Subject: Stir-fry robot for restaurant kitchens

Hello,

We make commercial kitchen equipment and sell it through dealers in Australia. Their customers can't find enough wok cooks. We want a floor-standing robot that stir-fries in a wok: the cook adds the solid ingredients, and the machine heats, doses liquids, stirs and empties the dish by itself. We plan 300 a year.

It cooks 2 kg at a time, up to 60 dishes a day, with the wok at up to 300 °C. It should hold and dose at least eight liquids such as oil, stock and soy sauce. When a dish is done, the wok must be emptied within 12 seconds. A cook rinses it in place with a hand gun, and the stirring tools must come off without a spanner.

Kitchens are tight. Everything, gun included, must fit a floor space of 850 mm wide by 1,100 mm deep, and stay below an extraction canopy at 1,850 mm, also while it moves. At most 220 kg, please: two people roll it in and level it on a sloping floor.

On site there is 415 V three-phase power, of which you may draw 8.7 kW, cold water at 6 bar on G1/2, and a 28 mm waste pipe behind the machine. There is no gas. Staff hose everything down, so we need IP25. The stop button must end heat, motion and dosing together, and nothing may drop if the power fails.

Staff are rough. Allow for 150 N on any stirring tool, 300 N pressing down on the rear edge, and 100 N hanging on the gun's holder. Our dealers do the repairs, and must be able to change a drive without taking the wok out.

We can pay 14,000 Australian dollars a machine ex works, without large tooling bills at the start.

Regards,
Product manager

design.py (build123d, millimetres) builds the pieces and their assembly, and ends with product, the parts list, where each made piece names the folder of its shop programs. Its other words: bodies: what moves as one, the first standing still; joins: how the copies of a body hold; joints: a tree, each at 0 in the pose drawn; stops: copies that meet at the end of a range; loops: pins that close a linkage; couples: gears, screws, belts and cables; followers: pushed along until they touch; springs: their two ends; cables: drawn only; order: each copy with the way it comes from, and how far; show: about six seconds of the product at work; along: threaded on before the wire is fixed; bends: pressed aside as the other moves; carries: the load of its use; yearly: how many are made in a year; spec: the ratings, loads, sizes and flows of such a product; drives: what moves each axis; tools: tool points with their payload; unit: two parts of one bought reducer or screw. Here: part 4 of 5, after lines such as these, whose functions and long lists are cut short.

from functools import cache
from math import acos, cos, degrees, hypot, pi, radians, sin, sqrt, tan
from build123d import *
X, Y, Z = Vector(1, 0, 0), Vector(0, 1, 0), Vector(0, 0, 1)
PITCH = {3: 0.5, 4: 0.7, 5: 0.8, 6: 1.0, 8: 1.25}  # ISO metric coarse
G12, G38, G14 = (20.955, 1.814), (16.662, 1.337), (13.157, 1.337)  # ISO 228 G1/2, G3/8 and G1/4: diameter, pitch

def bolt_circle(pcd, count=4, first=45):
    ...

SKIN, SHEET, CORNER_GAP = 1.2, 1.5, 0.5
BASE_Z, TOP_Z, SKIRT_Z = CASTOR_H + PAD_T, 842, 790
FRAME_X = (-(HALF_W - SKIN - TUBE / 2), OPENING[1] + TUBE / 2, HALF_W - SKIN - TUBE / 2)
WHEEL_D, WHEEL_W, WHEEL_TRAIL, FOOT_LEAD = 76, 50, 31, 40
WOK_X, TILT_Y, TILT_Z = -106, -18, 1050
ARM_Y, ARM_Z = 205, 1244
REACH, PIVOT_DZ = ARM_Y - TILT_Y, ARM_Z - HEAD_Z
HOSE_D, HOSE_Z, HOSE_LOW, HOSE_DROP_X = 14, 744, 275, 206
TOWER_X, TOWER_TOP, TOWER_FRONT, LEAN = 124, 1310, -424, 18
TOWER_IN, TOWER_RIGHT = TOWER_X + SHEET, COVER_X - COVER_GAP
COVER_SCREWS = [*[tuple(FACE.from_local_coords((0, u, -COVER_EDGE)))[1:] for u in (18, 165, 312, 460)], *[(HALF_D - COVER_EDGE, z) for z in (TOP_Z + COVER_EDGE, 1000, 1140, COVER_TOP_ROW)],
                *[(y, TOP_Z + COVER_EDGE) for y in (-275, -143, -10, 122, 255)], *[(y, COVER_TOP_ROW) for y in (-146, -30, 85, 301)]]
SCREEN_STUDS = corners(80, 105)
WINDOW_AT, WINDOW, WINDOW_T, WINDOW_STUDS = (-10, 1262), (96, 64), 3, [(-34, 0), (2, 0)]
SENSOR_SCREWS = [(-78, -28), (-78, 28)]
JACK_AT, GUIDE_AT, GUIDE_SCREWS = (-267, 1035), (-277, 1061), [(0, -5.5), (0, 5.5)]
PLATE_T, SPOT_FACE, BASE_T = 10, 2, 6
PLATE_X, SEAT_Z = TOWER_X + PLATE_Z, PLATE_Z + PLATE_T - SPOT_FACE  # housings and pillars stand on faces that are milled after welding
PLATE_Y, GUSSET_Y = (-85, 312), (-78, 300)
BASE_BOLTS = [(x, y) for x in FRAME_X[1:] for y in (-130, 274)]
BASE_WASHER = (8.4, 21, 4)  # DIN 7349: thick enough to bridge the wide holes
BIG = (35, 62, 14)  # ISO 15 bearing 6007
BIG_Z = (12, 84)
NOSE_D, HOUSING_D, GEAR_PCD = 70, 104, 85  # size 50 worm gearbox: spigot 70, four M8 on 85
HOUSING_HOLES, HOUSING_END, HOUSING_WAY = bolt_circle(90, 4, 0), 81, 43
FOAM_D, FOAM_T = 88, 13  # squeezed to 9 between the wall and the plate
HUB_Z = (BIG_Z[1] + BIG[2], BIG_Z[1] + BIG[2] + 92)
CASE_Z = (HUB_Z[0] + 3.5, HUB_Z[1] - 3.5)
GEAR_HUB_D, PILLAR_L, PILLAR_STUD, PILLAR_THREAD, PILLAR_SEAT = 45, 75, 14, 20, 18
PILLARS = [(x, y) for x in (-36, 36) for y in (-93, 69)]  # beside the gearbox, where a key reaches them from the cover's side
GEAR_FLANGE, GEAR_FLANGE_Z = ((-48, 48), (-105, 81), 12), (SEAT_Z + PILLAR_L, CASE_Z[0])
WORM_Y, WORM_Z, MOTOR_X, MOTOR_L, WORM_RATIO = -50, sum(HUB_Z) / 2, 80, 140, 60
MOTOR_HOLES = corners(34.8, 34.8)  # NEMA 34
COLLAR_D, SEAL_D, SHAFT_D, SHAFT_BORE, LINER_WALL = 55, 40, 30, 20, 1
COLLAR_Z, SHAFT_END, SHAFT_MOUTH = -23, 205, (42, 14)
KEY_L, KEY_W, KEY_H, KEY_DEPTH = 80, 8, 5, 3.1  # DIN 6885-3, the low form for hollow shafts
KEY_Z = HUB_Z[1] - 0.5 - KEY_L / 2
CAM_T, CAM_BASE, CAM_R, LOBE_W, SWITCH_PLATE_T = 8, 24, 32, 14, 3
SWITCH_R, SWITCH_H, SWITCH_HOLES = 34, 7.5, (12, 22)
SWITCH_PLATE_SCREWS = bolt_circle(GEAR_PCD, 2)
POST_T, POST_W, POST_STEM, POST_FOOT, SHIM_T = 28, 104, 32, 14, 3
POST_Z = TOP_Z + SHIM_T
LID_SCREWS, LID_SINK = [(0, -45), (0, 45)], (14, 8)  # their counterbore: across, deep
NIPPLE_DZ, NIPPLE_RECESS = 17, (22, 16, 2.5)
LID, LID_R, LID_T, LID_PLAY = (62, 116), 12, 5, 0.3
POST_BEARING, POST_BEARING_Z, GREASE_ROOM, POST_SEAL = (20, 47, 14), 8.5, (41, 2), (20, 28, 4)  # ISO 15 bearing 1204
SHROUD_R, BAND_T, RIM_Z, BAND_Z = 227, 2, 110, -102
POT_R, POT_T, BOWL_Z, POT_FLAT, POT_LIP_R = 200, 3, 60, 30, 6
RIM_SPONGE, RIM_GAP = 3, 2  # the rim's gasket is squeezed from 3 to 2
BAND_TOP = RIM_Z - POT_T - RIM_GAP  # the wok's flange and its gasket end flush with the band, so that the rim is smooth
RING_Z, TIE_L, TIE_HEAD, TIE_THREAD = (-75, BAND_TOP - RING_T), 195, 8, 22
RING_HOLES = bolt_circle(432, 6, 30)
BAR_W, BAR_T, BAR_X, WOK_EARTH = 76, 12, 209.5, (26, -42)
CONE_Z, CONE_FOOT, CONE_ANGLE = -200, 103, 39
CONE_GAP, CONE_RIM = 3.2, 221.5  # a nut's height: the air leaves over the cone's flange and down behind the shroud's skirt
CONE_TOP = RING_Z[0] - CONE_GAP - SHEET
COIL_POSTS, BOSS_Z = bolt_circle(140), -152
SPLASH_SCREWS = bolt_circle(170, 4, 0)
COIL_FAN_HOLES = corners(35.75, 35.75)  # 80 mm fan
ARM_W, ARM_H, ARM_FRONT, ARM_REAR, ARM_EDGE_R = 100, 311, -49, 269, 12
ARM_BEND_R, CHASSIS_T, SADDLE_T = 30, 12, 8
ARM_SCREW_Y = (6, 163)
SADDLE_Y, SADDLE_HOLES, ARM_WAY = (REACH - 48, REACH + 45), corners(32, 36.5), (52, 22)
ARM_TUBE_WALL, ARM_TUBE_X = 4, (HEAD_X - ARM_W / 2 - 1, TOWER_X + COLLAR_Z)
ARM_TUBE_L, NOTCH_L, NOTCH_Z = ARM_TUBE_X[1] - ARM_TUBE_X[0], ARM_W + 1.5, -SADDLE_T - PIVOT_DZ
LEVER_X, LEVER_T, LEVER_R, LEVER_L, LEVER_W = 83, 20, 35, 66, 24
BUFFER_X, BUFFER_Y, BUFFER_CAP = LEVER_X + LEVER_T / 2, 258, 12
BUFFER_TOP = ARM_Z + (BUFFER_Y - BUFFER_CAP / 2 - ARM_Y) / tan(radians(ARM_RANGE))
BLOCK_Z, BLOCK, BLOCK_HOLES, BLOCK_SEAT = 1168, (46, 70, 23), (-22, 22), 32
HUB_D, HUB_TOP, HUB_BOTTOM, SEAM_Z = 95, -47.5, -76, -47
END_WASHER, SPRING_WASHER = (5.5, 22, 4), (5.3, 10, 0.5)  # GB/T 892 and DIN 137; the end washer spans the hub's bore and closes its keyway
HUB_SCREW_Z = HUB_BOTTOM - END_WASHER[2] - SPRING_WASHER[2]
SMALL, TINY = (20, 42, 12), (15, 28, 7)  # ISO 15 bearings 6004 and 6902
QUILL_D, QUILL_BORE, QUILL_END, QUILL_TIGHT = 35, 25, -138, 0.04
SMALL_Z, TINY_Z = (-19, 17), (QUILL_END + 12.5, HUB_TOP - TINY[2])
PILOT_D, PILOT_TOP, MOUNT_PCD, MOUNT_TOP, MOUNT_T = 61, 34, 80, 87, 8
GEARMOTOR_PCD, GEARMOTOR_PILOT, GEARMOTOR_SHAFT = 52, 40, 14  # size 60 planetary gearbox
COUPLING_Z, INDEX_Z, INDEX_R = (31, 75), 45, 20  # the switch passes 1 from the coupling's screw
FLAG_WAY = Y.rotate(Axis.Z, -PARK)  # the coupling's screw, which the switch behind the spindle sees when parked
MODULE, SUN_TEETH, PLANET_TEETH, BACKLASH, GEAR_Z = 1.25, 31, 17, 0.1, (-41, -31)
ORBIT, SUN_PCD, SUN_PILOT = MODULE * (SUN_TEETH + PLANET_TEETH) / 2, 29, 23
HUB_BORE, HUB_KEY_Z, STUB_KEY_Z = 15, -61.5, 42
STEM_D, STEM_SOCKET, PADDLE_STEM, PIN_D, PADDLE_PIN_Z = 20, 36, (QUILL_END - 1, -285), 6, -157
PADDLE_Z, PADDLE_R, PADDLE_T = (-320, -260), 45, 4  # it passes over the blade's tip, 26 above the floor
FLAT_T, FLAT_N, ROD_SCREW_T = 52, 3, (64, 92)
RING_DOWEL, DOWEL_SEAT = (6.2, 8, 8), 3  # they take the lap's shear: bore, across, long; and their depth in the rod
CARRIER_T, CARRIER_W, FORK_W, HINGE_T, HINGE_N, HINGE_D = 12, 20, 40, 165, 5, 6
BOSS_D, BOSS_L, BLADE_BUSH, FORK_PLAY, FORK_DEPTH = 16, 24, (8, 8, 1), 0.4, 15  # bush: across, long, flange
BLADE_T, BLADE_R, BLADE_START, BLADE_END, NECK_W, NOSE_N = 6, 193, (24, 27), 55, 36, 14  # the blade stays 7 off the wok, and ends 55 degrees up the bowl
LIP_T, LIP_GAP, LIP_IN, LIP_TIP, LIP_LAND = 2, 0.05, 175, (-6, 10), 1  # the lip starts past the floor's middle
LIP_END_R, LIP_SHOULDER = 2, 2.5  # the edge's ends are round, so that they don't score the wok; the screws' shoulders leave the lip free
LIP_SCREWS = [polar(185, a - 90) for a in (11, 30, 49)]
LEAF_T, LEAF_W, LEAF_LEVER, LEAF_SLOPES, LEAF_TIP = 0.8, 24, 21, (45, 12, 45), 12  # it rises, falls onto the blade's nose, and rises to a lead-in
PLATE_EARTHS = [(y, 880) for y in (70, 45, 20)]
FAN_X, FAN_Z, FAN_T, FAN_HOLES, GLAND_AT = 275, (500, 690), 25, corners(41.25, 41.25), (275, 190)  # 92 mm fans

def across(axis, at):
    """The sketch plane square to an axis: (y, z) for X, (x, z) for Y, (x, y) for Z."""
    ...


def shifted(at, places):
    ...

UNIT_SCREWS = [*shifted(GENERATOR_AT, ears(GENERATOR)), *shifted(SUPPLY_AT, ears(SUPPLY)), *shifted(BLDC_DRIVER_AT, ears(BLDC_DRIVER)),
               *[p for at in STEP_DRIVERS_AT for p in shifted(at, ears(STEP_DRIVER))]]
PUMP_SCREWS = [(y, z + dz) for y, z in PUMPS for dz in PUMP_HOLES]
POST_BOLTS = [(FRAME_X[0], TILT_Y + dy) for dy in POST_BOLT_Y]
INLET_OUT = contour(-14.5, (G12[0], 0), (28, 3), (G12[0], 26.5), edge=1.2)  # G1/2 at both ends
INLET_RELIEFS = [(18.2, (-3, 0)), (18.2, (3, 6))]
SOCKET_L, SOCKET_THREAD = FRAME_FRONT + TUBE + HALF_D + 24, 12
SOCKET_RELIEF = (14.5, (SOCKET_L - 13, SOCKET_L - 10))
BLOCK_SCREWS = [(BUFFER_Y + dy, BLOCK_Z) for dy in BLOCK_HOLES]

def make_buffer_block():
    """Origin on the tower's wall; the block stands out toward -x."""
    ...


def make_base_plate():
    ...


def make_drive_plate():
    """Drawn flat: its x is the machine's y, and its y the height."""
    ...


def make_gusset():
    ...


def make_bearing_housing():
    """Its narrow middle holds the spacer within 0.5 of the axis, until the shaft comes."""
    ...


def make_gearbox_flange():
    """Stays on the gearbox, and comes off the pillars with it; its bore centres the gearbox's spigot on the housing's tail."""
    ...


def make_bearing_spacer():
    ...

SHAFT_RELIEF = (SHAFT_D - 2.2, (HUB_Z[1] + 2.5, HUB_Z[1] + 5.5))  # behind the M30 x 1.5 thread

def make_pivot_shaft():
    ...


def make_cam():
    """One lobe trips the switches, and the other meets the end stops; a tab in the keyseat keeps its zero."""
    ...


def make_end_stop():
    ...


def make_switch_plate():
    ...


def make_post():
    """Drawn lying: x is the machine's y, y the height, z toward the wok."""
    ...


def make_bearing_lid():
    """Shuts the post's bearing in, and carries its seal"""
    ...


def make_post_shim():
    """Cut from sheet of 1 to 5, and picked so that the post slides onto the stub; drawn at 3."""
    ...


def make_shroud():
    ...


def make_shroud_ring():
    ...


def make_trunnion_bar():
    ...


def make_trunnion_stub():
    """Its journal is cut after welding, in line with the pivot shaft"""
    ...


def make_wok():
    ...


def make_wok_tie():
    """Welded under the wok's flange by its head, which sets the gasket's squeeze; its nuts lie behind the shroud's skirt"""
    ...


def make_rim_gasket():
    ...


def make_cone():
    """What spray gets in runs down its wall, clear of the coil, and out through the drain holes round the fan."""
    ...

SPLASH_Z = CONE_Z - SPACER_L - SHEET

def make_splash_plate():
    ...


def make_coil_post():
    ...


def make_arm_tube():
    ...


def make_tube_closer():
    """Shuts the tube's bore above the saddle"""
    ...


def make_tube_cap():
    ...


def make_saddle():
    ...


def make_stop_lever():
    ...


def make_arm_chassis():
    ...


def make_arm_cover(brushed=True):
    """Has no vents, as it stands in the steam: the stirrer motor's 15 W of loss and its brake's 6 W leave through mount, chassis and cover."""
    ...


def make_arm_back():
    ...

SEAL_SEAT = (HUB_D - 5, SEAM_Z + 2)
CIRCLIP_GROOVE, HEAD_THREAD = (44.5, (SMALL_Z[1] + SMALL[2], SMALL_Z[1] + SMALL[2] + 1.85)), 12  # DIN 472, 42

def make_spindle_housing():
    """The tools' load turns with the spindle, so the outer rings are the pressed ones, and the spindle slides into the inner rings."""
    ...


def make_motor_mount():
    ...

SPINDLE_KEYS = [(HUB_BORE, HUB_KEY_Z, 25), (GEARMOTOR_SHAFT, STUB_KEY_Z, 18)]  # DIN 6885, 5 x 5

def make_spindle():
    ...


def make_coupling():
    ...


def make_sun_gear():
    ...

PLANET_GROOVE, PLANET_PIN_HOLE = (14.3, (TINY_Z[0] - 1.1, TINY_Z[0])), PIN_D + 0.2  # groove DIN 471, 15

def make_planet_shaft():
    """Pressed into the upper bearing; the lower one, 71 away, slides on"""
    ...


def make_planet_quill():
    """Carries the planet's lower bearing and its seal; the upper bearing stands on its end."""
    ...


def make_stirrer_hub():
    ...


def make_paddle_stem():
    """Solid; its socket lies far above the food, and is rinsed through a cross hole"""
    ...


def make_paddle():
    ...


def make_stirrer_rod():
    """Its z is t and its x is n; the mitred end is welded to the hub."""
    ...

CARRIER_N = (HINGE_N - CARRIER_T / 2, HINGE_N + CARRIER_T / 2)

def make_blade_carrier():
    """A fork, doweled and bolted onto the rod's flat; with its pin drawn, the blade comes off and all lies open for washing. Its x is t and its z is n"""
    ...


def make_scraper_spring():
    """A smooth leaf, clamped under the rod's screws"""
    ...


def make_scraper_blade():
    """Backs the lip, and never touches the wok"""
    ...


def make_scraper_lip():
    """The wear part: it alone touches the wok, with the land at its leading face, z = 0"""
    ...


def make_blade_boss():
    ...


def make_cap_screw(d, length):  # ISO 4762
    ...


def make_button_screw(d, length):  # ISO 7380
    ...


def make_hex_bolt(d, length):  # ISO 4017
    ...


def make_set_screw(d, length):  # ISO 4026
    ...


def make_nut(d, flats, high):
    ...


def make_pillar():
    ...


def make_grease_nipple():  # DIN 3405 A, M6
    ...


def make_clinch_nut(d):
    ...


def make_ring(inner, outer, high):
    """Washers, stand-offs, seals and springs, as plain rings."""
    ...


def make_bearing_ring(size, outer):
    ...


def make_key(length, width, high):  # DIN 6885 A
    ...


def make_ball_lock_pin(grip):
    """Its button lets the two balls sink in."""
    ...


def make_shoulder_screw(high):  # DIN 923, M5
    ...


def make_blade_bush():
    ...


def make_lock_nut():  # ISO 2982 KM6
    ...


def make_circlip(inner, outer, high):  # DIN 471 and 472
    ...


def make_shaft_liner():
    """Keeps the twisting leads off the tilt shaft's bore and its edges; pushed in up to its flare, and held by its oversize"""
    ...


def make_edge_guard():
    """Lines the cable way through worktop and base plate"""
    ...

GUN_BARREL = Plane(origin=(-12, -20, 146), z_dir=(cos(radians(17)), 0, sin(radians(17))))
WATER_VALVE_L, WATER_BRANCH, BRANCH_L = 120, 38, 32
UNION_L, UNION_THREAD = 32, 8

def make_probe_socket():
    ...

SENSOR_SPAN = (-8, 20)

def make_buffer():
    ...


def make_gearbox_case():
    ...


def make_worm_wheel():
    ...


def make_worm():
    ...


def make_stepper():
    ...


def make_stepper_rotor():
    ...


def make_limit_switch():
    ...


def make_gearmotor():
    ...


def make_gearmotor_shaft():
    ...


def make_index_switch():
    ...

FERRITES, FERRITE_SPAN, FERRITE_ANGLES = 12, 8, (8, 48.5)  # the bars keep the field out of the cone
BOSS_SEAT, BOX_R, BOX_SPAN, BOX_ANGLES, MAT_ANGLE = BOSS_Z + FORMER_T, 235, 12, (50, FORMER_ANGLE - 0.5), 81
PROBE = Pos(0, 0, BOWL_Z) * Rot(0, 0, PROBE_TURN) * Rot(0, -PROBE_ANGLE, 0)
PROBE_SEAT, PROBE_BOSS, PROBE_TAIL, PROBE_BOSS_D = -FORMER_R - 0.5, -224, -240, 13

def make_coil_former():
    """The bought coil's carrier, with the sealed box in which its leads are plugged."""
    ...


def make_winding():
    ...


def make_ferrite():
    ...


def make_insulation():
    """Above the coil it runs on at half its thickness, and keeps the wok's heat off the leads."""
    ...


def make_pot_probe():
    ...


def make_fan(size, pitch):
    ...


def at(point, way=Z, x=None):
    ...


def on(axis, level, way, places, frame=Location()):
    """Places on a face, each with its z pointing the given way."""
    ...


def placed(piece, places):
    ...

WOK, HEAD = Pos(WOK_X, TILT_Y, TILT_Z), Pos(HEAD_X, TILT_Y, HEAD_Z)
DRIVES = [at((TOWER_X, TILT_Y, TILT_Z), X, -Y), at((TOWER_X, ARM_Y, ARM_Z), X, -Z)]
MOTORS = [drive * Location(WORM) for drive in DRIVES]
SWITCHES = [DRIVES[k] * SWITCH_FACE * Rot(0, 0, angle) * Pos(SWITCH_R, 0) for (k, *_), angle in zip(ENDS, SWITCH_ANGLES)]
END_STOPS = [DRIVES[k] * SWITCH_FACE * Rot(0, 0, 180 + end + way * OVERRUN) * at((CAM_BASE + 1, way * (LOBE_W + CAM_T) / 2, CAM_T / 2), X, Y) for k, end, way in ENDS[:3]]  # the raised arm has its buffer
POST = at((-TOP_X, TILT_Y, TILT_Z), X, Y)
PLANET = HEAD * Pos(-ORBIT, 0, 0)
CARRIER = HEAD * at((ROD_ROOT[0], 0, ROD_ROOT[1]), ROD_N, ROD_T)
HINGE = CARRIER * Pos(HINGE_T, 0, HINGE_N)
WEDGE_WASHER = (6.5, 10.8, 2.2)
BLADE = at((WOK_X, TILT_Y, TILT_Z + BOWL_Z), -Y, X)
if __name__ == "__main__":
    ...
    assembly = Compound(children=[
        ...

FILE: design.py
        *placed(make_button_screw(3, 6), on("X", TOWER_X, -X, shifted(WINDOW_AT, SENSOR_SCREWS) + shifted(GUIDE_AT, GUIDE_SCREWS))),  # Wall screw
        at((TOWER_X, *JACK_AT), -X) * make_probe_socket(),  # Probe socket-1
        at((TOWER_IN, *JACK_AT), X) * make_nut(8, 13, 4),  # Socket nut-1
        Pos(TOWER_X, BUFFER_Y, BLOCK_Z) * make_buffer_block(),  # Buffer block-1
        *placed(make_cap_screw(6, 50), on("X", TOWER_X - BLOCK_SEAT, -X, BLOCK_SCREWS)),  # Block screw
        Pos(BUFFER_X, BUFFER_Y, BUFFER_TOP) * make_buffer(),  # Buffer-1
        Pos(BUFFER_X, BUFFER_Y, BLOCK_Z + BLOCK[2] / 2) * make_nut(20, 24, 6),  # Buffer nut-1
        Pos(0, 0, TOP_Z) * make_base_plate(),  # Base plate-1
        Pos(0, 0, TOP_Z) * make_edge_guard(),  # Edge guard-1
        at((PLATE_X, 0, 0), X, Y) * make_drive_plate(),  # Drive plate-1
        *placed(make_gusset(), [at((PLATE_X + PLATE_T, y + BASE_T, TOP_Z + BASE_T), -Y, X) for y in GUSSET_Y]),  # Gusset
        *placed(make_ring(*BASE_WASHER), on("Z", TOP_Z + BASE_T, Z, BASE_BOLTS)),  # Base washer
        *placed(make_hex_bolt(8, 25), on("Z", TOP_Z + BASE_T + BASE_WASHER[2], Z, BASE_BOLTS)),  # Base bolt
        *placed(make_bearing_housing(), DRIVES),  # Bearing housing

        *placed(make_cap_screw(6, 70), [p for d in DRIVES for p in on("Z", HOUSING_END, Z, HOUSING_HOLES, d)]),  # Housing bolt
        *placed(make_pillar(), [p for d in DRIVES for p in on("Z", SEAT_Z, Z, PILLARS, d)]),  # Pillar
        *placed(make_gearbox_flange(), [d * Pos(0, 0, GEAR_FLANGE_Z[0]) for d in DRIVES]),  # Gearbox flange
        *placed(make_cap_screw(8, 20), [p for d in DRIVES for p in on("Z", GEAR_FLANGE_Z[1], Z, PILLARS, d)]),  # Pillar screw
        *placed(make_button_screw(8, 20), [p for d in DRIVES for p in on("Z", GEAR_FLANGE_Z[0], -Z, bolt_circle(GEAR_PCD), d)]),  # Gearbox bolt
        *placed(make_ring(NOSE_D, FOAM_D, FOAM_T), [d * Pos(0, 0, 0.2) for d in DRIVES]),  # Foam ring
        *placed(make_button_screw(5, 10), [*on("X", PLATE_X + PLATE_T, X, PLATE_EARTHS), WOK * at((BAR_X, *WOK_EARTH), -X)]),  # Earth screw
        *placed(make_ring(SEAL_D, BIG[1], 8), [d * Pos(0, 0, 1) for d in DRIVES]),  # Shaft seal
        *placed(make_bearing_ring(BIG, True), [d * Pos(0, 0, z) for d in DRIVES for z in BIG_Z]),  # Pivot bearing outer
        *placed(make_bearing_ring(BIG, False), [d * Pos(0, 0, z) for d in DRIVES for z in BIG_Z]),  # Pivot bearing inner
        *placed(make_bearing_spacer(), DRIVES),  # Bearing spacer
        *placed(make_pivot_shaft(), DRIVES),  # Pivot shaft
        DRIVES[0] * make_shaft_liner(),  # Shaft liner-1
        *placed(make_key(KEY_L, KEY_W, KEY_H), [d * Pos(0, SHAFT_D / 2 - KEY_DEPTH, KEY_Z) for d in DRIVES]),  # Pivot key
        *placed(make_gearbox_case(), DRIVES),  # Gearbox case
        *placed(make_worm_wheel(), DRIVES),  # Worm wheel
        *placed(make_worm(), MOTORS),  # Worm
        *placed(make_stepper(), MOTORS),  # Stepper motor
        *placed(make_stepper_rotor(), MOTORS),  # Stepper rotor
        *placed(make_cap_screw(5, 20), [p for m in MOTORS for p in on("Z", 10, Z, MOTOR_HOLES, m)]),  # Motor screw
        *placed(make_switch_plate(), [d * Pos(0, 0, CASE_Z[1]) for d in DRIVES]),  # Switch plate
        *placed(make_end_stop(), END_STOPS),  # End stop
        *placed(make_button_screw(8, 16), [p for d in DRIVES for p in on("Z", CASE_Z[1] + SWITCH_PLATE_T, Z, SWITCH_PLATE_SCREWS, d)]),  # Plate screw
        *placed(make_limit_switch(), SWITCHES),  # Limit switch
        *placed(make_cap_screw(3, 10), [s * Pos(r, 0, SWITCH_H) for s in SWITCHES for r in SWITCH_HOLES]),  # Switch screw
        *placed(make_cam(), [d * Pos(0, 0, HUB_Z[1]) for d in DRIVES]),  # Cam
        *placed(make_lock_nut(), [d * Pos(0, 0, HUB_Z[1] + CAM_T) for d in DRIVES]),  # Lock nut
        POST * make_post(),  # Post-1
        Pos(FRAME_X[0], TILT_Y, TOP_Z) * make_post_shim(),  # Post shim-1
        *placed(make_ring(8.4, 16, 1.6), on("Z", POST_Z + POST_FOOT, Z, POST_BOLTS)),  # Post washer
        *placed(make_hex_bolt(8, 35), on("Z", POST_Z + POST_FOOT + 1.6, Z, POST_BOLTS)),  # Post bolt
        POST * Pos(0, 0, POST_BEARING_Z) * make_bearing_ring(POST_BEARING, True),  # Post bearing outer-1
        POST * Pos(0, 0, POST_BEARING_Z) * make_bearing_ring(POST_BEARING, False),  # Post bearing inner-1
        POST * Pos(0, 0, POST_T - LID_T) * make_bearing_lid(),  # Bearing lid-1
        POST * Pos(0, 0, POST_T - POST_SEAL[2]) * make_ring(*POST_SEAL),  # Post seal-1
        POST * at((0, NIPPLE_DZ, NIPPLE_RECESS[2]), -Z) * make_grease_nipple(),  # Grease nipple-1
        *placed(make_cap_screw(6, 20), on("Z", LID_SINK[1], -Z, LID_SCREWS, POST)),  # Lid screw
        WOK * make_shroud(),  # Shroud-1
        *placed(make_shroud_ring(), [WOK * Pos(0, 0, z) for z in RING_Z]),  # Shroud ring
        *placed(make_trunnion_bar(), [WOK * at(s * BAR_X * X, s * X, s * Y) for s in (1, -1)]),  # Trunnion bar
        WOK * at((0, 0, 0), -X) * make_trunnion_stub(),  # Trunnion stub-1
        WOK * make_wok(),  # Wok-1
        WOK * Pos(0, 0, BAND_TOP + (RIM_GAP - RIM_SPONGE) / 2) * make_rim_gasket(),  # Rim gasket-1
        *placed(make_wok_tie(), [WOK * at((*p, RIM_Z - POT_T), X, -Z) for p in RING_HOLES]),  # Wok tie
        *placed(make_nut(4, 7, CONE_GAP), on("Z", RING_Z[0], -Z, RING_HOLES, WOK)),  # Tie nut
        WOK * make_cone(),  # Cone-1
        *placed(make_nut(4, 7, 3.2), on("Z", CONE_TOP, -Z, RING_HOLES, WOK)),  # Cone nut
        *placed(make_coil_post(), on("Z", CONE_Z + SHEET, Z, COIL_POSTS, WOK)),  # Coil post
        WOK * Pos(0, 0, SPLASH_Z) * make_splash_plate(),  # Splash plate-1
        *placed(make_clinch_nut(5), on("Z", CONE_Z + SHEET, Z, SPLASH_SCREWS, WOK)),  # Splash nut
        *placed(make_button_screw(5, 16), on("Z", SPLASH_Z, -Z, SPLASH_SCREWS, WOK)),  # Splash screw
        *placed(make_button_screw(5, 10), on("Z", CONE_Z, -Z, COIL_POSTS, WOK)),  # Post screw
        WOK * make_coil_former(),  # Coil former-1
        *placed(make_cap_screw(5, 12), on("Z", BOSS_SEAT, Z, COIL_POSTS, WOK)),  # Former screw
        WOK * make_winding(),  # Coil winding-1
        *placed(make_ferrite(), [WOK * Rot(0, 0, 360 / FERRITES * k - FERRITE_SPAN / 2) for k in range(FERRITES)]),  # Ferrite
        WOK * make_insulation(),  # Insulation-1
        WOK * PROBE * make_pot_probe(),  # Pot probe-1
        WOK * PROBE * at((0, 0, PROBE_BOSS), -Z) * make_nut(8, 13, 4),  # Probe nut-1
        WOK * Pos(0, 0, CONE_Z + SHEET) * make_fan(80, COIL_FAN_HOLES[-1][0]),  # Coil fan-1
        *placed(make_button_screw(4, 30), on("Z", CONE_Z, -Z, COIL_FAN_HOLES, WOK)),  # Coil fan screw
        *placed(make_nut(4, 7, 3.2), on("Z", CONE_Z + SHEET + FAN_T, Z, COIL_FAN_HOLES, WOK)),  # Coil fan nut
        at((ARM_TUBE_X[0], ARM_Y, ARM_Z), X, Y) * make_arm_tube(),  # Arm tube-1
        at((ARM_TUBE_X[0], ARM_Y, ARM_Z), -X) * make_tube_cap(),  # Tube cap-1
        at((ARM_TUBE_X[0] + NOTCH_L, ARM_Y, ARM_Z), X, Y) * make_tube_closer(),  # Tube closer-1
        at((LEVER_X, ARM_Y, ARM_Z), X, Y) * make_stop_lever(),  # Stop lever-1
        HEAD * Pos(0, REACH, -SADDLE_T) * make_saddle(),  # Saddle-1
        HEAD * make_arm_chassis(),  # Arm chassis-1
        *placed(make_cap_screw(6, 20), on("Z", CHASSIS_T, Z, shifted((0, REACH), SADDLE_HOLES), HEAD)),  # Saddle screw
        HEAD * make_arm_cover(),  # Arm cover-1
        HEAD * make_arm_back(),  # Arm back-1
        *placed(make_button_screw(4, 8), [p for s in (-1, 1) for p in on("X", s * ARM_W / 2, s * X, [(y, CHASSIS_T / 2) for y in ARM_SCREW_Y], HEAD)]),  # Arm screw
        HEAD * make_spindle_housing(),  # Spindle housing-1
        HEAD * make_motor_mount(),  # Motor mount-1
        *placed(make_cap_screw(6, 30), on("Z", CHASSIS_T + MOUNT_T, Z, bolt_circle(MOUNT_PCD), HEAD)),  # Mount screw
        HEAD * Pos(0, 0, MOUNT_TOP) * make_gearmotor(),  # Stirrer motor-1
        HEAD * Pos(0, 0, MOUNT_TOP) * make_gearmotor_shaft(),  # Stirrer motor shaft-1
        *placed(make_cap_screw(5, 16), on("Z", MOUNT_TOP - MOUNT_T, -Z, bolt_circle(GEARMOTOR_PCD), HEAD)),  # Gearmotor screw
        HEAD * at((0, INDEX_R, INDEX_Z), Y) * make_index_switch(),  # Index switch-1
        HEAD * at((0, 34.5, INDEX_Z), Y) * make_nut(8, 13, 4),  # Index nut-1
        HEAD * make_spindle(),  # Spindle-1
        *placed(make_bearing_ring(SMALL, True), [HEAD * Pos(0, 0, z) for z in SMALL_Z]),  # Spindle bearing outer
        *placed(make_bearing_ring(SMALL, False), [HEAD * Pos(0, 0, z) for z in SMALL_Z]),  # Spindle bearing inner
        HEAD * Pos(0, 0, CIRCLIP_GROOVE[1][0]) * make_circlip(37, CIRCLIP_GROOVE[0], 1.75),  # Circlip-1
        HEAD * at((HUB_BORE / 2 - 3, 0, HUB_KEY_Z), Z, -Y) * make_key(SPINDLE_KEYS[0][2], 5, 5),  # Hub key-1
        HEAD * at((GEARMOTOR_SHAFT / 2 - 3, 0, STUB_KEY_Z), Z, -Y) * make_key(SPINDLE_KEYS[1][2], 5, 5),  # Coupling key-1
        HEAD * make_coupling(),  # Coupling-1
        HEAD * at(FLAG_WAY * (GEARMOTOR_SHAFT / 2 + 12) + Z * INDEX_Z, FLAG_WAY) * make_set_screw(5, 12),  # Coupling screw-1
        HEAD * make_sun_gear(),  # Sun gear-1
        *placed(make_cap_screw(3, 16), on("Z", GEAR_Z[0], -Z, bolt_circle(SUN_PCD), HEAD)),  # Sun screw
        HEAD * Pos(0, 0, SEAL_SEAT[1] - 2.8) * make_ring(SEAL_SEAT[0] - 1, HUB_D - 0.4, 2.8),  # Face seal-1
        HEAD * make_stirrer_hub(),  # Stirrer hub-1
        HEAD * Pos(0, 0, HUB_BOTTOM - END_WASHER[2]) * make_ring(*END_WASHER),  # Hub washer-1
        HEAD * Pos(0, 0, HUB_SCREW_Z) * make_ring(*SPRING_WASHER),  # Spring washer-1
        HEAD * at((0, 0, HUB_SCREW_Z), -Z) * make_cap_screw(5, 16),  # Hub screw-1
        PLANET * make_planet_shaft(),  # Planet shaft-1
        *placed(make_bearing_ring(TINY, True), [PLANET * Pos(0, 0, z) for z in TINY_Z]),  # Planet bearing outer
        *placed(make_bearing_ring(TINY, False), [PLANET * Pos(0, 0, z) for z in TINY_Z]),  # Planet bearing inner
        PLANET * make_planet_quill(),  # Planet quill-1
        PLANET * Pos(0, 0, TINY_Z[0] - 1) * make_circlip(PLANET_GROOVE[0], 19, 1),  # Planet clip-1
        PLANET * Pos(0, 0, QUILL_END + 0.5) * make_ring(*TINY),  # Planet seal-1
        PLANET * make_paddle_stem(),  # Paddle stem-1
        PLANET * at((0, PADDLE_T / 2, 0), -Y, X) * make_paddle(),  # Paddle-1
        PLANET * at((0, 0, PADDLE_PIN_Z), Y, Z) * make_ball_lock_pin(STEM_D),  # Cross pin-1
        CARRIER * at((0, 0, 0), X, Z) * make_stirrer_rod(),  # Stirrer rod-1
        CARRIER * make_blade_carrier(),  # Blade carrier-1
        *placed(make_ring(RING_DOWEL[0], RING_DOWEL[1] - 0.02, RING_DOWEL[2]), [CARRIER * Pos(t, 0, FLAT_N - DOWEL_SEAT) for t in ROD_SCREW_T]),  # Ring dowel
        *placed(make_ring(*WEDGE_WASHER), [CARRIER * Pos(t, 0, CARRIER_N[1] + LEAF_T) for t in ROD_SCREW_T]),  # Rod washer
        *placed(make_hex_bolt(6, 20), [CARRIER * Pos(t, 0, CARRIER_N[1] + LEAF_T + WEDGE_WASHER[2]) for t in ROD_SCREW_T]),  # Rod screw
        CARRIER * make_scraper_spring(),  # Scraper spring-1
        BLADE * Pos(0, 0, -BLADE_T / 2) * make_scraper_blade(),  # Scraper blade-1
        BLADE * Pos(0, 0, -BLADE_T / 2 - LIP_T) * make_scraper_lip(),  # Scraper lip-1
        *placed(make_shoulder_screw(LIP_SHOULDER), on("Z", -BLADE_T / 2, -Z, LIP_SCREWS, BLADE)),  # Lip screw
        HINGE * at((0, 0, 0), Y) * make_blade_boss(),  # Blade boss-1
        *placed(make_blade_bush(), [HINGE * at(s * BOSS_L / 2 * Y, s * Y) for s in (-1, 1)]),  # Blade bush
        HINGE * at((0, 0, 0), -Y, X) * make_ball_lock_pin(FORK_W),  # Blade pin-1
    ])


# ---- The product

STEEL, BRUSHED = "stainless steel 304", "stainless steel"


def made(*names, material=STEEL, finish=BRUSHED, **more):
    return {name: {"folder": name.lower().replace(" ", "_"), "material": material, "finish": finish, **more} for name in names}


def standard(size, *names, **more):
    return {name: {"bought": size, "finish": BRUSHED, **more} for name in names}


def bought(what, finish, material, grams, *threads, **more):
    return {"bought": what, "finish": finish, "material": material, "grams": grams, **({"threads": [t for group in threads for t in group]} if threads else {}), **more}


def thread(male, d, span, axis="Z", places=((0, 0),), pitch=None):
    ends = [[list(across(axis, level).from_local_coords(p)) for level in span] for p in places]
    return [{"male": male, "d": d, "pitch": pitch or PITCH[d], "from": a, "to": b} for a, b in ends]


def each(name, first, last=None):
    """Copies first to last of a piece; with one number, all of that many."""
    return [f"{name}-{k}" for k in (range(first, last + 1) if last else range(1, first + 1))]


def one(*names):
    return [f"{name}-1" for name in names]


def joined(how, *groups):
    """Each group is a copy, and the copies that are joined to it."""
    return [[other, first, how] for first, *others in groups for other in others]


def put(copies, way=Z, travel=60, **more):
    return {"put": [copies] if isinstance(copies, str) else copies, "from": list(way), "travel": travel, **more}


def led(copies, *moves):
    return {"put": [copies] if isinstance(copies, str) else copies, "path": [list(move) for move in moves]}


def group(name, *steps):
    return {"group": name, "steps": [{"put": [step]} if isinstance(step, str) else step for step in steps]}


CASTOR, GUN_SET = "levelling castor 76 x 50, 150 kg, with M12 foot", "rinse gun set 6 bar: angle valve G1/4, hose 14 x 8, trigger gun"
WORM_BOX, STEPPER = "worm gearbox size 50, 60:1, hollow shaft 30, 72 N m", "closed-loop stepper motor NEMA 34, 4.5 N m, 24 V 4 A, with brake and encoder"
GEARMOTOR, PANEL_PC = "brushless motor 24 V 150 W 3000 rpm with Hall sensors, 0.3 N m spring brake and 100:1 gear head", "touch panel 10.1 inch 24 V 12 W with speaker and Wi-Fi, IP65"
HARD_CLINCH = "stainless steel 420"  # clinch nuts, studs and stand-offs are the hardened kind, made for 304 sheet up to 90 HRB
WOK_COIL = "concave induction coil 8 kW for a 400 wok: 24 turns of litz 10 mm2 on their carrier, potted, with ferrites and a plug box, IP67"
POST_UNIT = "self-aligning ball bearing 1204, stainless, 20 x 47 x 14"
BLACK, GREY, DARK = "black plastic", "light grey plastic", "#2a2a2a paint"

PIECES = {
    **made("Bottom rail", "Top rail", "Rail bush", "Long rail", "Short rail", "Water upright", "Upright", "Castor pad", "Floor", "Partition", "Shelf", "Left panel", "Front panel",
           "Rear panel", "Fan hood", "Service panel", "Sill", "Apron", "Door skin", "Door pull", "Worktop", "Basin", "Drain", "Ledge", "Residue tank", "Basket", "Drain pipe", "Water inlet",
           "Water socket", "Gun peg", "Peg plate", "Tower wall", "Tower wrap", "Tower cover", "Air stub", "Rack", "Spacer", "Tub clip", "Nozzle plate", "Nozzle", "Hook", "Buffer block",
           "Base plate", "Drive plate", "Gusset", "Bearing spacer", "Pivot shaft", "Switch plate", "Post", "Post shim", "Shroud", "Shroud ring", "Trunnion bar",
           "Trunnion stub", "Cone", "Arm tube", "Tube cap", "Stop lever", "Saddle", "Arm cover", "Arm back", "Spindle housing", "Stirrer hub",
           "Planet quill", "Paddle stem", "Paddle", "Stirrer rod", "Blade carrier", "Scraper blade", "Blade boss",
           "Filter tray", "Drip tray", "Cover frame", "Bearing lid", "Wok tie", "Door stay", "Stay lug", "Basin side", "Tank side", "Basket handle", "Sensor bracket", "End stop", "Splash plate", "Tube closer"),
    **made("Planet shaft", material="stainless steel 420"),
    **made("Spindle", "Coupling", material="alloy steel 42CrMo4", finish="steel"),
    **made("Cam", material="mild steel S235", finish="zinc steel"),
    **made("Door liner", "Wok", material="stainless steel 430"),
    **made("Bearing housing", "Gearbox flange", "Arm chassis", "Motor mount", material="aluminium 6061-T6", finish="aluminium"),
    **made("Sun gear", material="phosphor bronze", finish="bronze"),
    **made("Coil post", material="brass C360", finish="brass"),
    **made("Sensor panel", material="aluminium 6061-T6", finish=DARK),
    **made("Pump gasket", material="silicone", finish="light grey rubber"),
    **made("Rim gasket", material="foam", finish="light grey rubber"),  # closed-cell silicone sponge for food, 230 C
    **made("Cover gasket", material="foam", finish="light grey rubber"),  # closed-cell EPDM, self-adhesive
    **made("Scraper lip"),  # bare stainless, which bears the wok's full heat; it slides in the cooking oil, like a cook's spatula
    **made("Scraper spring", material="stainless spring steel 301", flexible=True),
    **made("Controller board", material="FR4", finish="green plastic"),
    **standard("ISO7380 M3x6", "Board screw", "Wall screw"),
    **standard("ISO7380 M4x6", "Clip screw", "Rail screw"),
    **standard("ISO7380 M4x8", "Catch screw", "Unit screw", "Cover screw", "Nozzle screw", "Arm screw"),
    **standard("ISO7380 M4x10", "Pump screw"),
    **standard("ISO7380 M4x12", "Service screw", "Ledge screw"),
    **standard("ISO7380 M4x30", "Fan screw", "Coil fan screw"),
    **standard("ISO7380 M5x10", "Earth screw", "Post screw"),
    **standard("ISO7380 M5x12", "Peg screw"),
    **standard("ISO7380 M5x16", "Rack screw", "Earth stud", "Splash screw"),
    **standard("ISO7380 M8x16", "Plate screw"),
    **standard("ISO7380 M8x20", "Gearbox bolt"),
    **standard("ISO4762 M3x10", "Switch screw"),
    **standard("ISO4762 M3x16", "Sun screw"),
    **standard("ISO4762 M5x12", "Pivot screw", "Former screw"),
    **standard("ISO4762 M5x16", "Gearmotor screw", "Hub screw"),
    **standard("ISO4762 M5x20", "Motor screw"),
    **standard("ISO4762 M6x20", "Saddle screw", "Lid screw"),
    **standard("ISO4762 M6x30", "Mount screw"),
    **standard("ISO4762 M6x50", "Block screw"),
    **standard("ISO4762 M6x70", "Housing bolt"),
    **standard("ISO4762 M8x20", "Pillar screw"),
    **standard("ISO4017 M6x10", "Castor bolt"),
    **standard("ISO4017 M6x20", "Rod screw"),
    **standard("ISO4017 M8x25", "Base bolt"),
    **standard("ISO4017 M8x35", "Post bolt"),
    **standard("ISO4026 M5x12", "Coupling screw", finish="zinc steel"),  # class 45H, not stainless: its end is the index switch's target
    **standard("ISO4032 M4", "Screen nut", "Stud nut", "Coil fan nut", "Tie nut", "Cone nut", "Sensor stud nut"),
    **standard("DIN137 M5", "Spring washer"),
    **standard("ISO7089 M8", "Post washer"),
    **standard("STUD M4x10", "Panel stud", material=HARD_CLINCH),
    **standard("STUD M4x10", "Sensor stud", finish=DARK),
    **standard("ISO4035 M8x1", "Socket nut", "Index nut", "Probe nut"),
    **standard("ISO4035 M12x1", "Sensor nut"),
    **standard("CLINCH M4", "Catch nut", "Clip nut", "Nozzle nut", "Pump nut", "Unit nut", "Fan nut", material=HARD_CLINCH),
    **standard("CLINCH M5", "Pivot nut", "Rack nut", "Splash nut", "Filter nut", material=HARD_CLINCH),
    **standard("ISO4032 M5", "Earth nut"),
    **standard("STANDOFF M3x10", "Board stand-off", material=HARD_CLINCH),
    **standard("STANDOFF M4x4", "Cover stand-off", material=HARD_CLINCH),
    **standard("BEARING 6004", "Spindle bearing outer", "Spindle bearing inner"),
    **standard("BEARING 6902", "Planet bearing outer", "Planet bearing inner"),
    "Pivot bearing outer": bought("ball bearing 6007-2RS, 35 x 62 x 14", "steel", "bearing steel 100Cr6", 100),
    "Pivot bearing inner": bought("ball bearing 6007-2RS, 35 x 62 x 14", "steel", "bearing steel 100Cr6", 55),
    "Post bearing outer": bought(POST_UNIT, BRUSHED, "stainless steel 420", 80),
    "Post bearing inner": bought(POST_UNIT, BRUSHED, "stainless steel 420", 38),
    "Grease nipple": bought("flush grease nipple DIN 3405 A M6, A2", BRUSHED, STEEL, 2, thread(True, 6, (0, -5.5))),
    "Pillar": bought("hexagon spacer M8 x 75, male and female, A2", BRUSHED, STEEL, 83, thread(True, 8, (0, -PILLAR_STUD)), thread(False, 8, (PILLAR_L, PILLAR_L - PILLAR_THREAD))),
    "Base washer": bought("heavy washer DIN 7349 8.4 x 21 x 4, A2", BRUSHED, STEEL, 9),
    "Gland nut": bought("gland lock nut M25 x 1.5", BRUSHED, STEEL, 10, thread(False, 25, (0, 5), pitch=1.5)),
    "Panel nut": bought("panel nut M22 x 1", BLACK, "PA6-GF30", 2, thread(False, 22, (0, 5), pitch=1)),
    "Buffer nut": bought("lock nut M20 x 1.5", BRUSHED, STEEL, 9, thread(False, 20, (0, 6), pitch=1.5)),
    "Lock nut": bought("shaft lock nut KM6, M30 x 1.5, self-locking", "steel", "steel C45", 43, thread(False, SHAFT_D, (0, 7), pitch=1.5)),
    "Pivot key": bought("parallel key DIN 6885-3 A 8 x 5 x 80", "steel", "steel C45", 25),
    "Hub key": bought("parallel key DIN 6885 A 5 x 5 x 25", "steel", "steel C45", 4.7),
    "Coupling key": bought("parallel key DIN 6885 A 5 x 5 x 18", "steel", "steel C45", 3.3),
    "Rivet nut": bought("rivet nut M4, flush head, A2", BRUSHED, STEEL, 1.2, thread(False, 4, (0, -10)), set=True),
    "Foam ring": bought("closed-cell EPDM foam ring 70 x 88 x 13, self-adhesive", "black rubber", "foam", 3),
    "Cross pin": bought("ball lock pin 6 x 20, stainless", BRUSHED, "stainless steel 420", 16),
    "Blade pin": bought("ball lock pin 6 x 40, stainless", BRUSHED, "stainless steel 420", 20),
    "Ring dowel": bought("ring dowel 8 x 6.2 x 8, A2", BRUSHED, STEEL, 1.2),
    "Rod washer": bought("pair of wedge-lock washers DIN 25201 M6, A4", BRUSHED, "stainless steel 316", 1),
    "Lip screw": bought("shoulder screw DIN 923 M5 x 2.5, A2", BRUSHED, STEEL, 3.6, thread(True, 5, (0, -7))),
    "Filter screw": bought("knurled screw DIN 464 M5 x 10, A2", BRUSHED, STEEL, 16, thread(True, 5, (0, -10))),
    "Air filter": bought("washable grease filter of knitted stainless mesh, 100 x 380 x 10", "grey felt", STEEL, 160),
    "Stay screw": bought("shoulder screw DIN 923 M5 x 2.5, brass", "brass", "brass C360", 3.8, thread(True, 5, (0, -7))),
    "Blade bush": bought("flanged plain bush 6 x 8 x 8, PEEK compound for food, 250 C", "#8a7a5c plastic", "PEEK", 0.4),
    "Shaft liner": bought("PTFE tube 20 x 18, flared at one end", "white plastic", "PTFE", 28),
    "Circlip": bought("circlip DIN 472 42 x 1.75", "steel", "spring steel", 6, flexible=True),
    "Planet clip": bought("circlip DIN 471 15 x 1", "steel", "spring steel", 0.8, flexible=True),
    "Hub washer": bought("shaft end washer GB/T 892, 5.5 x 22 x 4, A2", BRUSHED, STEEL, 11),
    "Shaft seal": bought("lip seal 40 x 62 x 8 FKM", "black rubber", "rubber FKM", 25),
    "Planet seal": bought("double lip seal 15 x 28 x 7 FKM", "black rubber", "rubber FKM", 6),
    "Post seal": bought("lip seal 20 x 28 x 4 FKM", "black rubber", "rubber FKM", 2),
    "Face seal": bought("face seal ring 89 FKM, for a 90 seat", "black rubber", "rubber FKM", 3),
    "Door bush": bought("slit clip bush 5 x 7 x 6", "white plastic", "acetal (POM)", 0.3),
    "Pipe grommet": bought("grommet 28 in 34", "black rubber", "rubber EPDM", 4),
    "Drain sleeve": bought("hose 28 x 35 for hot water and fat, 44 long", "black rubber", "rubber NBR", 18),
    "Sleeve clip": bought("worm-drive hose clip DIN 3017 25 to 40, A2", BRUSHED, STEEL, 14),
    "Vent plug": bought("labyrinth vent plug for a 60.5 bore, IP66", "grey rubber", "rubber EPDM", 20),
    "Lead grommet": bought("grommet 5 in 16", "black rubber", "rubber EPDM", 1),
    "Edge guard": bought("edge protection strip for 7.5 mm", "black rubber", "rubber EPDM", 12),
    "Door catch": bought("double magnetic door catch, 2 x 40 N", GREY, "PA6", 45),
    "Castor fork": bought(CASTOR, BRUSHED, "mild steel S235", 800, thread(False, 12, (54, 95), places=[(0, FOOT_LEAD)], pitch=1.75)),
    "Castor wheel": bought(CASTOR, BLACK, "PA6", 230),
    "Levelling foot": bought(CASTOR, BRUSHED, STEEL, 300, thread(True, 12, (52, 90), pitch=1.75)),
    "Tub": bought("food tub 1.3 l", "white plastic", "PP", 55),

    "Sauce can": bought("translucent sauce can 2 l with suction cap and shut-off coupling", "white plastic", "HDPE", 130),
    "Angle valve": bought(GUN_SET, "chrome", "brass CW617N", 170, thread(True, G14[0], (0, 10), "Y", pitch=G14[1])),
    "Rinse hose": bought(GUN_SET, "#2b6484 plastic", "PVC", 210, tube=HOSE_D),
    "Gun inlet": bought(GUN_SET, BRUSHED, "brass CW617N", 60, thread(False, 16, (24, 36), pitch=1.5)),
    "Gun body": bought(GUN_SET, BLACK, "PA6-GF30", 170, thread(True, 16, (24, 36), pitch=1.5),
                       [{"male": True, "d": 14, "pitch": 1, "from": list(GUN_BARREL.from_local_coords((0, 0, 62))), "to": list(GUN_BARREL.from_local_coords((0, 0, 70)))}]),
    "Gun nozzle": bought(GUN_SET, "chrome", "brass CW617N", 90, thread(False, 14, (62, 70), pitch=1)),
    "Gun trigger": bought(GUN_SET, BRUSHED, STEEL, 25),
    "Hose clip": bought("saddle clip 14", "chrome", STEEL, 8),
    "Water valve": bought("solenoid water valve 24 V 5 W, G1/2, 6 bar, with strainer, check valve, branch and 1 l/min regulator", "brass", "brass CW617N", 480, thread(False, G12[0], (0, 15), pitch=G12[1]),
                          thread(True, G38[0], (BRANCH_L - 10, BRANCH_L), "Y", [(0, WATER_BRANCH)], G38[1])),
    "Hose union": bought("braided hose 12 x 8, 10 bar, with G3/8 union nuts", "chrome", "brass CW617N", 25, thread(False, G38[0], (0, UNION_THREAD), pitch=G38[1])),
    "Check valve": bought("push-fit check valve for 8 mm tube, 10 bar, opens at 0.1 bar, for food", GREY, "acetal (POM)", 8),
    "Pump": bought("peristaltic pump 24 V 7 W, 600 ml/min, silicone tube, push-fit ports 8 mm", "#2f6fb0 plastic", "PP", 230),
    "Induction generator": bought("induction generator 415 V 3 phase 8 kW, 20 to 40 kHz, with filter, fan and RS-485", "aluminium", "aluminium 5052-H32", 7500),
    "Power supply": bought("power supply 230 V to 24 V 21 A 500 W, fused", "aluminium", "aluminium 5052-H32", 1250),
    "Stepper driver": bought("closed-loop stepper driver 24 V 6 A, RS-485, with brake output", "black paint", "aluminium 6063-T6", 300),
    "Stirrer driver": bought("brushless motor driver 24 V 15 A, RS-485, with brake output", "black paint", "aluminium 6063-T6", 200),
    "DIN rail": bought("DIN rail 35 x 7.5", "zinc steel", "galvanised steel DX51D", 90),
    "Breaker": bought("RCBO circuit breaker 4 pole 415 V 20 A 30 mA", GREY, "PA6-GF30 V0", 450),
    "Control breaker": bought("circuit breaker 1 pole + N 230 V 6 A", GREY, "PA6-GF30 V0", 110),
    "Contactor": bought("contactor 4 pole 25 A, coil 24 V", "dark grey plastic", "PA6-GF30 V0", 480),
    "Safety relay": bought("safety relay 24 V, two channels", "yellow plastic", "PA6 V0", 190),
    "Earth terminal": bought("earth terminal block 4 mm2, four ways", "#7fae2a plastic", "PA6 V0", 30),
    "Cabinet fan": bought("fan 92 mm 24 V 6 W, 115 m3/h, IP68", BLACK, "PBT-GF30 V0", 110),
    "Coil fan": bought("fan 80 mm 24 V 3 W, IP68, with a sealed plug", BLACK, "PBT-GF30 V0", 85),
    "Mains gland": bought("cable gland M25 x 1.5 with strain relief, IP68", BRUSHED, "brass CW617N", 60, thread(True, 25, (-10, 0), pitch=1.5)),
    "Screen": bought(PANEL_PC, "#454545 plastic", "PC-ABS V0", 900, thread(True, 4, (-10, 0), places=SCREEN_STUDS)),
    "Screen glass": bought(PANEL_PC, "#2e2e2e paint", "glass", 115),
    "Lamp": bought("pilot lamp 22 mm 24 V LED", GREY, "PC V0", 20, thread(True, 22, (-16, 0), pitch=1)),
    "On switch": bought("selector switch 22 mm 24 V 3 A", BLACK, "PA6-GF30 V0", 35, thread(True, 22, (-16, 0), pitch=1)),
    "Aerial": bought("Wi-Fi aerial for a 22 mm hole", BLACK, "ASA", 30, thread(True, 22, (-14, 0), pitch=1)),
    "Stop button": bought("emergency stop button 22 mm, two NC contacts 24 V 3 A", "#e0322a plastic", "PA6-GF30 V0", 55, thread(True, 22, (-14, 0), pitch=1)),
    "Stop guard": bought("guard collar for a 22 mm stop button", "#d9bd35 plastic", "PC", 18),
    "Probe socket": bought("panel socket M8 for a food probe", BRUSHED, "brass C360", 7, thread(True, 8, (-16, 0), pitch=1)),
    "Infrared sensor": bought("infrared temperature sensor M12 x 1, 24 V, 15:1, 0 to 400 C", BRUSHED, STEEL, 20, thread(True, 12, SENSOR_SPAN, pitch=1)),
    "Sensor window": bought("infrared window 25 x 2, hard-coated", DARK, "glass", 5),
    "Cable guide": bought("screw-on cable guide", GREY, "PA6", 6, thread(False, 3, (0, 6), places=GUIDE_SCREWS)),
    "Buffer": bought("hydraulic buffer M20 x 1.5", BRUSHED, STEEL, 230, thread(True, 20, (-106, -56), pitch=1.5)),
    "Gearbox case": bought(WORM_BOX, "#8f9aa6 paint", "aluminium A380", 2000, thread(False, 8, (CASE_Z[0], CASE_Z[0] + 22), places=bolt_circle(GEAR_PCD)),
                           thread(False, 8, (CASE_Z[1], CASE_Z[1] - 14), places=bolt_circle(GEAR_PCD)), thread(False, 5, (MOTOR_X, MOTOR_X - 12), "X", shifted((WORM_Y, WORM_Z), MOTOR_HOLES))),
    "Worm wheel": bought(WORM_BOX, "bronze", "phosphor bronze", 1100),
    "Worm": bought(WORM_BOX, "steel", "case-hardening steel 16MnCr5", 400),
    "Stepper motor": bought(STEPPER, "black paint", "mild steel S235", 2300),
    "Stepper rotor": bought(STEPPER, "steel", "steel C45", 800),
    "Limit switch": bought("inductive limit switch 24 V, 4 mm", "#e07a1f plastic", "PBT-GF30", 15),
    "Index switch": bought("inductive switch M8 24 V, 2 mm", BRUSHED, STEEL, 14, thread(True, 8, (0, 30), pitch=1)),
    "Stirrer motor": bought(GEARMOTOR, "black paint", "aluminium 6061-T6", 2700, thread(False, 5, (0, 12), places=bolt_circle(GEARMOTOR_PCD))),
    "Stirrer motor shaft": bought(GEARMOTOR, "steel", "alloy steel 42CrMo4", 250),
    "Coil former": bought(WOK_COIL, "#4a3b2c plastic", "PPS-GF40", 780),
    "Coil winding": bought(WOK_COIL, "#b5482f plastic", "copper", 1500),
    "Ferrite": bought(WOK_COIL, "#303030 paint", "ferrite", 60),
    "Insulation": bought("glass fibre mat 10 mm, water-repellent, 550 C", "white felt", "glass fibre felt", 220),
    "Pot probe": bought("sprung pot sensor Pt1000 with thermal cut-out 310 C and a sealed plug", BRUSHED, STEEL, 20, thread(True, 8, (PROBE_TAIL + 10, PROBE_SEAT), pitch=1)),
}
PIECES["Pivot shaft"]["threads"] = thread(True, SHAFT_D, (SHAFT_RELIEF[1][1], SHAFT_END), pitch=1.5)
PIECES["Buffer block"]["threads"] = thread(False, 20, (-BLOCK[2] / 2, BLOCK[2] / 2), places=[(BUFFER_X - TOWER_X, 0)], pitch=1.5)
PIECES["Motor mount"]["threads"] = thread(False, 8, (PILOT_D / 2, 34.5), "Y", [(0, INDEX_Z)], pitch=1)
PIECES["Water inlet"]["threads"] = [*thread(True, G12[0], (INLET_OUT[0][1], INLET_RELIEFS[0][1][0]), pitch=G12[1]), *thread(True, G12[0], (INLET_RELIEFS[1][1][1], INLET_OUT[-1][1]), pitch=G12[1])]
PIECES["Water socket"]["threads"] = [*thread(False, G14[0], (0, SOCKET_THREAD), pitch=G14[1]), *thread(True, G38[0], (SOCKET_RELIEF[1][1], SOCKET_L), pitch=G38[1])]


def turning(k):
    """What turns with pivot shaft k."""
    return [f"{name}-{k}" for name in ("Pivot shaft", "Pivot key", "Bearing spacer", "Worm wheel", "Cam", "Lock nut")] + each("Pivot bearing inner", 2 * k - 1, 2 * k)


BODIES = {
    "cabinet": one("Worktop"),
    "wok": [*turning(1), *one("Shroud", "Trunnion stub", "Post bearing inner", "Wok", "Rim gasket", "Cone", "Coil former", "Coil winding", "Insulation", "Pot probe", "Probe nut", "Coil fan", "Splash plate", "Shaft liner"),
            *each("Shroud ring", 2), *each("Trunnion bar", 2), *each("Wok tie", 6), *each("Cone nut", 6), *each("Coil post", 4), *each("Post screw", 4), *each("Former screw", 4),
            *each("Ferrite", FERRITES), *each("Coil fan screw", 4), *each("Coil fan nut", 4), *each("Tie nut", 6), *each("Spacer", 7, 10),
            *each("Splash nut", 4), *each("Splash screw", 4), "Earth screw-4"],
    "arm": [*turning(2), *one("Arm tube", "Tube cap", "Tube closer", "Stop lever", "Saddle", "Arm chassis", "Arm cover", "Arm back", "Spindle housing", "Motor mount", "Stirrer motor", "Index switch",
                              "Index nut", "Circlip", "Sun gear", "Face seal"),
            *each("Saddle screw", 4), *each("Arm screw", 4), *each("Mount screw", 4), *each("Gearmotor screw", 4), *each("Spindle bearing outer", 2), *each("Sun screw", 4)],
    "stirrer": [*one("Spindle", "Stirrer motor shaft", "Coupling", "Coupling screw", "Stirrer hub", "Hub washer", "Spring washer", "Hub screw", "Planet quill", "Planet seal", "Stirrer rod",
                     "Blade carrier", "Blade pin", "Scraper spring", "Hub key", "Coupling key"),
                *each("Spindle bearing inner", 2), *each("Planet bearing outer", 2), *each("Rod screw", 2), *each("Rod washer", 2), *each("Ring dowel", 2)],
    "paddle": [*one("Planet shaft", "Planet clip", "Paddle stem", "Paddle", "Cross pin"), *each("Planet bearing inner", 2)],
    "blade": [*one("Scraper blade", "Scraper lip", "Blade boss"), *each("Blade bush", 2), *each("Lip screw", 3)],
    "tilt rotor": ["Stepper rotor-1", "Worm-1"],
    "arm rotor": ["Stepper rotor-2", "Worm-2"],
    "left door": ["Door skin-1", "Door pull-1", "Door liner-1", "Door bush-1", "Door bush-3", "Stay lug-3", "Stay screw-3"],
    "right door": ["Door skin-2", "Door pull-2", "Door liner-2", "Door bush-2", "Door bush-4", "Stay lug-4", "Stay screw-4"],
    "left stay": ["Door stay-1"],
    "right stay": ["Door stay-2"],
    "trigger": one("Gun trigger"),
    **{f"wheel {k}": [f"Castor wheel-{k}"] for k in range(1, 5)},
}

# Screws and nuts on the wok, the arm, the stirrer and the pillars are set with thread locker, and pipe threads with sealant. The service panel and the arm's cover lie on sealing tape,
# and the nozzle plate, the sensor panel, the hub's end washer, the post and its lid on a bead of silicone; another closes the shroud round its trunnions. None of these is drawn
JOINS = [
    *joined("weld",  # TIG; the panels are stitched to the tubes from inside
            ("Bottom rail-1", "Long rail-1", "Long rail-2", "Water upright-1", "Upright-1", "Castor pad-1", "Castor pad-2", "Floor-1", "Left panel-1"),
            ("Bottom rail-2", "Long rail-1", "Long rail-2", "Short rail-1", "Short rail-2", "Upright-2", "Upright-3"),
            ("Bottom rail-3", "Short rail-1", "Short rail-2", "Upright-4", "Upright-5", "Castor pad-3", "Castor pad-4", "Floor-1"),
            ("Top rail-1", "Water upright-1", "Upright-1", "Long rail-3", "Left panel-1", *each("Rail bush", 2)),
            ("Top rail-2", "Upright-2", "Upright-3", "Long rail-3", "Short rail-3", "Short rail-4", "Partition-1", *each("Rail bush", 3, 4)),
            ("Top rail-3", "Upright-4", "Upright-5", "Short rail-3", "Short rail-4", *each("Rail bush", 5, 6)),
            ("Long rail-4", "Water upright-1", "Upright-2", "Apron-1"),
            ("Long rail-1", "Sill-1"), ("Water upright-1", "Water socket-1"), ("Front panel-1", "Bottom rail-2", "Top rail-2", "Upright-4"),
            ("Upright-1", "Rear panel-1"), ("Upright-3", "Rear panel-1"), ("Upright-5", "Rear panel-1"), ("Rear panel-1", "Water inlet-1", *each("Fan hood", 2)),
            ("Partition-1", "Floor-1", "Shelf-1", "Drip tray-1"), ("Left panel-1", "Shelf-1", "Apron-1", "Sill-1"), ("Front panel-1", "Apron-1", "Sill-1", "Peg plate-1"),
            ("Door skin-1", "Door liner-1", "Door pull-1"), ("Door skin-2", "Door liner-2", "Door pull-2"),
            ("Floor-1", *each("Stay lug", 2)), ("Door liner-1", "Stay lug-3"), ("Door liner-2", "Stay lug-4"),
            ("Basin-1", *each("Basin side", 2), "Residue tank-1", *each("Tank side", 2)), ("Residue tank-1", *each("Tank side", 2), "Drain-1"), ("Basket-1", "Basket handle-1"),
            ("Worktop-1", "Basin-1", *each("Basin side", 2), "Tower wall-1", "Tower wrap-1"), ("Tower wall-1", "Tower wrap-1", "Hook-1"), ("Tower wrap-1", "Air stub-1"),
            ("Cover frame-1", "Worktop-1", "Tower wrap-1"), ("Wok-1", *each("Wok tie", 6)),  # the ties are projection-welded
            ("Rack-1", *each("Tub clip", 4)), ("Nozzle plate-1", *each("Nozzle", 10)),
            ("Base plate-1", "Drive plate-1", *each("Gusset", 2)), ("Drive plate-1", *each("Gusset", 2)), ("Switch plate-1", *each("End stop", 2)), ("Switch plate-2", "End stop-3"),
            ("Shroud-1", *each("Shroud ring", 2)), ("Shroud ring-1", *each("Trunnion bar", 2)), ("Shroud ring-2", *each("Trunnion bar", 2)),
            ("Trunnion bar-1", "Pivot shaft-1"), ("Trunnion bar-2", "Trunnion stub-1"),
            ("Arm tube-1", "Pivot shaft-2", "Stop lever-1", "Saddle-1", "Tube cap-1", "Tube closer-1"), ("Saddle-1", "Tube closer-1"), ("Arm cover-1", "Arm back-1"),
            ("Paddle stem-1", "Paddle-1"), ("Stirrer hub-1", "Stirrer rod-1"), ("Scraper blade-1", "Blade boss-1")),
    *joined("press",  # clinch nuts, studs and stand-offs hold by the sheet's cold flow, push-fit valves by a collet, and seals and bushes by an oversize that isn't drawn
            ("Sill-1", *each("Pivot nut", 2)), ("Apron-1", *each("Pivot nut", 3, 4), *each("Clip nut", 6)), ("Floor-1", *each("Catch nut", 2), *each("Filter nut", 2)),
            ("Partition-1", *each("Board stand-off", 6), *each("Pump nut", len(PUMP_SCREWS)), *each("Unit nut", len(UNIT_SCREWS) + 2)), ("Rear panel-1", *each("Fan nut", 8)),
            ("Service panel-1", "Panel stud-1"), ("Tower cover-1", "Panel stud-2"), ("Tower wrap-1", *each("Rack nut", 4)), ("Tower wall-1", *each("Nozzle nut", 4)),
            ("Cover frame-1", *each("Cover stand-off", len(COVER_SCREWS))), ("Sensor panel-1", *each("Sensor stud", 2)), ("Post-1", "Post bearing outer-1"), ("Bearing lid-1", "Post seal-1"),
            ("Cone-1", *each("Splash nut", 4)), ("Drain sleeve-1", "Drain-1", "Drain pipe-1"), *zip(each("Nozzle", 10), each("Check valve", 10)),
            ("Bearing housing-1", "Shaft seal-1", *each("Pivot bearing outer", 2)), ("Bearing housing-2", "Shaft seal-2", *each("Pivot bearing outer", 3, 4)),
            ("Pivot shaft-1", "Shaft liner-1"), ("Air stub-1", "Vent plug-1"), ("Spindle housing-1", "Face seal-1", *each("Spindle bearing outer", 2)),
            ("Stirrer hub-1", "Planet quill-1", "Planet bearing outer-2"), ("Planet quill-1", "Planet bearing outer-1", "Planet seal-1"), ("Planet shaft-1", "Planet bearing inner-2"),
            ("Blade boss-1", *each("Blade bush", 2))),
    *joined("stake", ("Upright-4", *each("Rivet nut", 3)), ("Upright-5", *each("Rivet nut", 4, 6), "Rivet nut-11"), ("Bottom rail-3", *each("Rivet nut", 7, 8)),
            ("Upright-1", "Rivet nut-9"), ("Upright-3", "Rivet nut-10")),
    *joined("clamp", ("Drain sleeve-1", *each("Sleeve clip", 2))),
    *joined("crimp", ("Rinse hose-1", "Angle valve-1", "Gun inlet-1")),  # the hose's crimped ends have union nuts
    *joined("snap", ("DIN rail-1", *one("Breaker", "Control breaker", "Safety relay", "Earth terminal"), *each("Contactor", 2)), ("Spindle housing-1", "Circlip-1"),
            ("Planet shaft-1", "Planet clip-1"), ("Cross pin-1", "Paddle stem-1", "Planet shaft-1"), ("Blade pin-1", "Blade carrier-1"),
            ("Rear panel-1", "Pipe grommet-1"), ("Partition-1", "Lead grommet-1"), ("Worktop-1", "Edge guard-1"),
            ("Door skin-1", "Door bush-1"), ("Door pull-1", "Door bush-3"), ("Door skin-2", "Door bush-2"), ("Door pull-2", "Door bush-4")),
    *joined("glue", ("Screen-1", "Screen glass-1"), ("Sensor panel-1", "Sensor window-1"), ("Cover frame-1", "Cover gasket-1"), ("Drive plate-1", *each("Foam ring", 2)),
            ("Coil former-1", "Coil winding-1"), ("Coil winding-1", *each("Ferrite", FERRITES))),
    *joined("rests", ("Shelf-1", *each("Sauce can", 6, 9)), ("Floor-1", *each("Sauce can", 5)), ("Basin-1", "Basket-1"),
            *[(f"Tub clip-{k}", f"Tub-{k}") for k in range(1, 5)]),
]


def hinge(name, on_body, moves, point, axis, **more):
    return {"name": name, "type": "hinge", "on": on_body, "moves": moves, "at": list(point), "axis": list(axis), **more}


SIDES = ("left", "right")
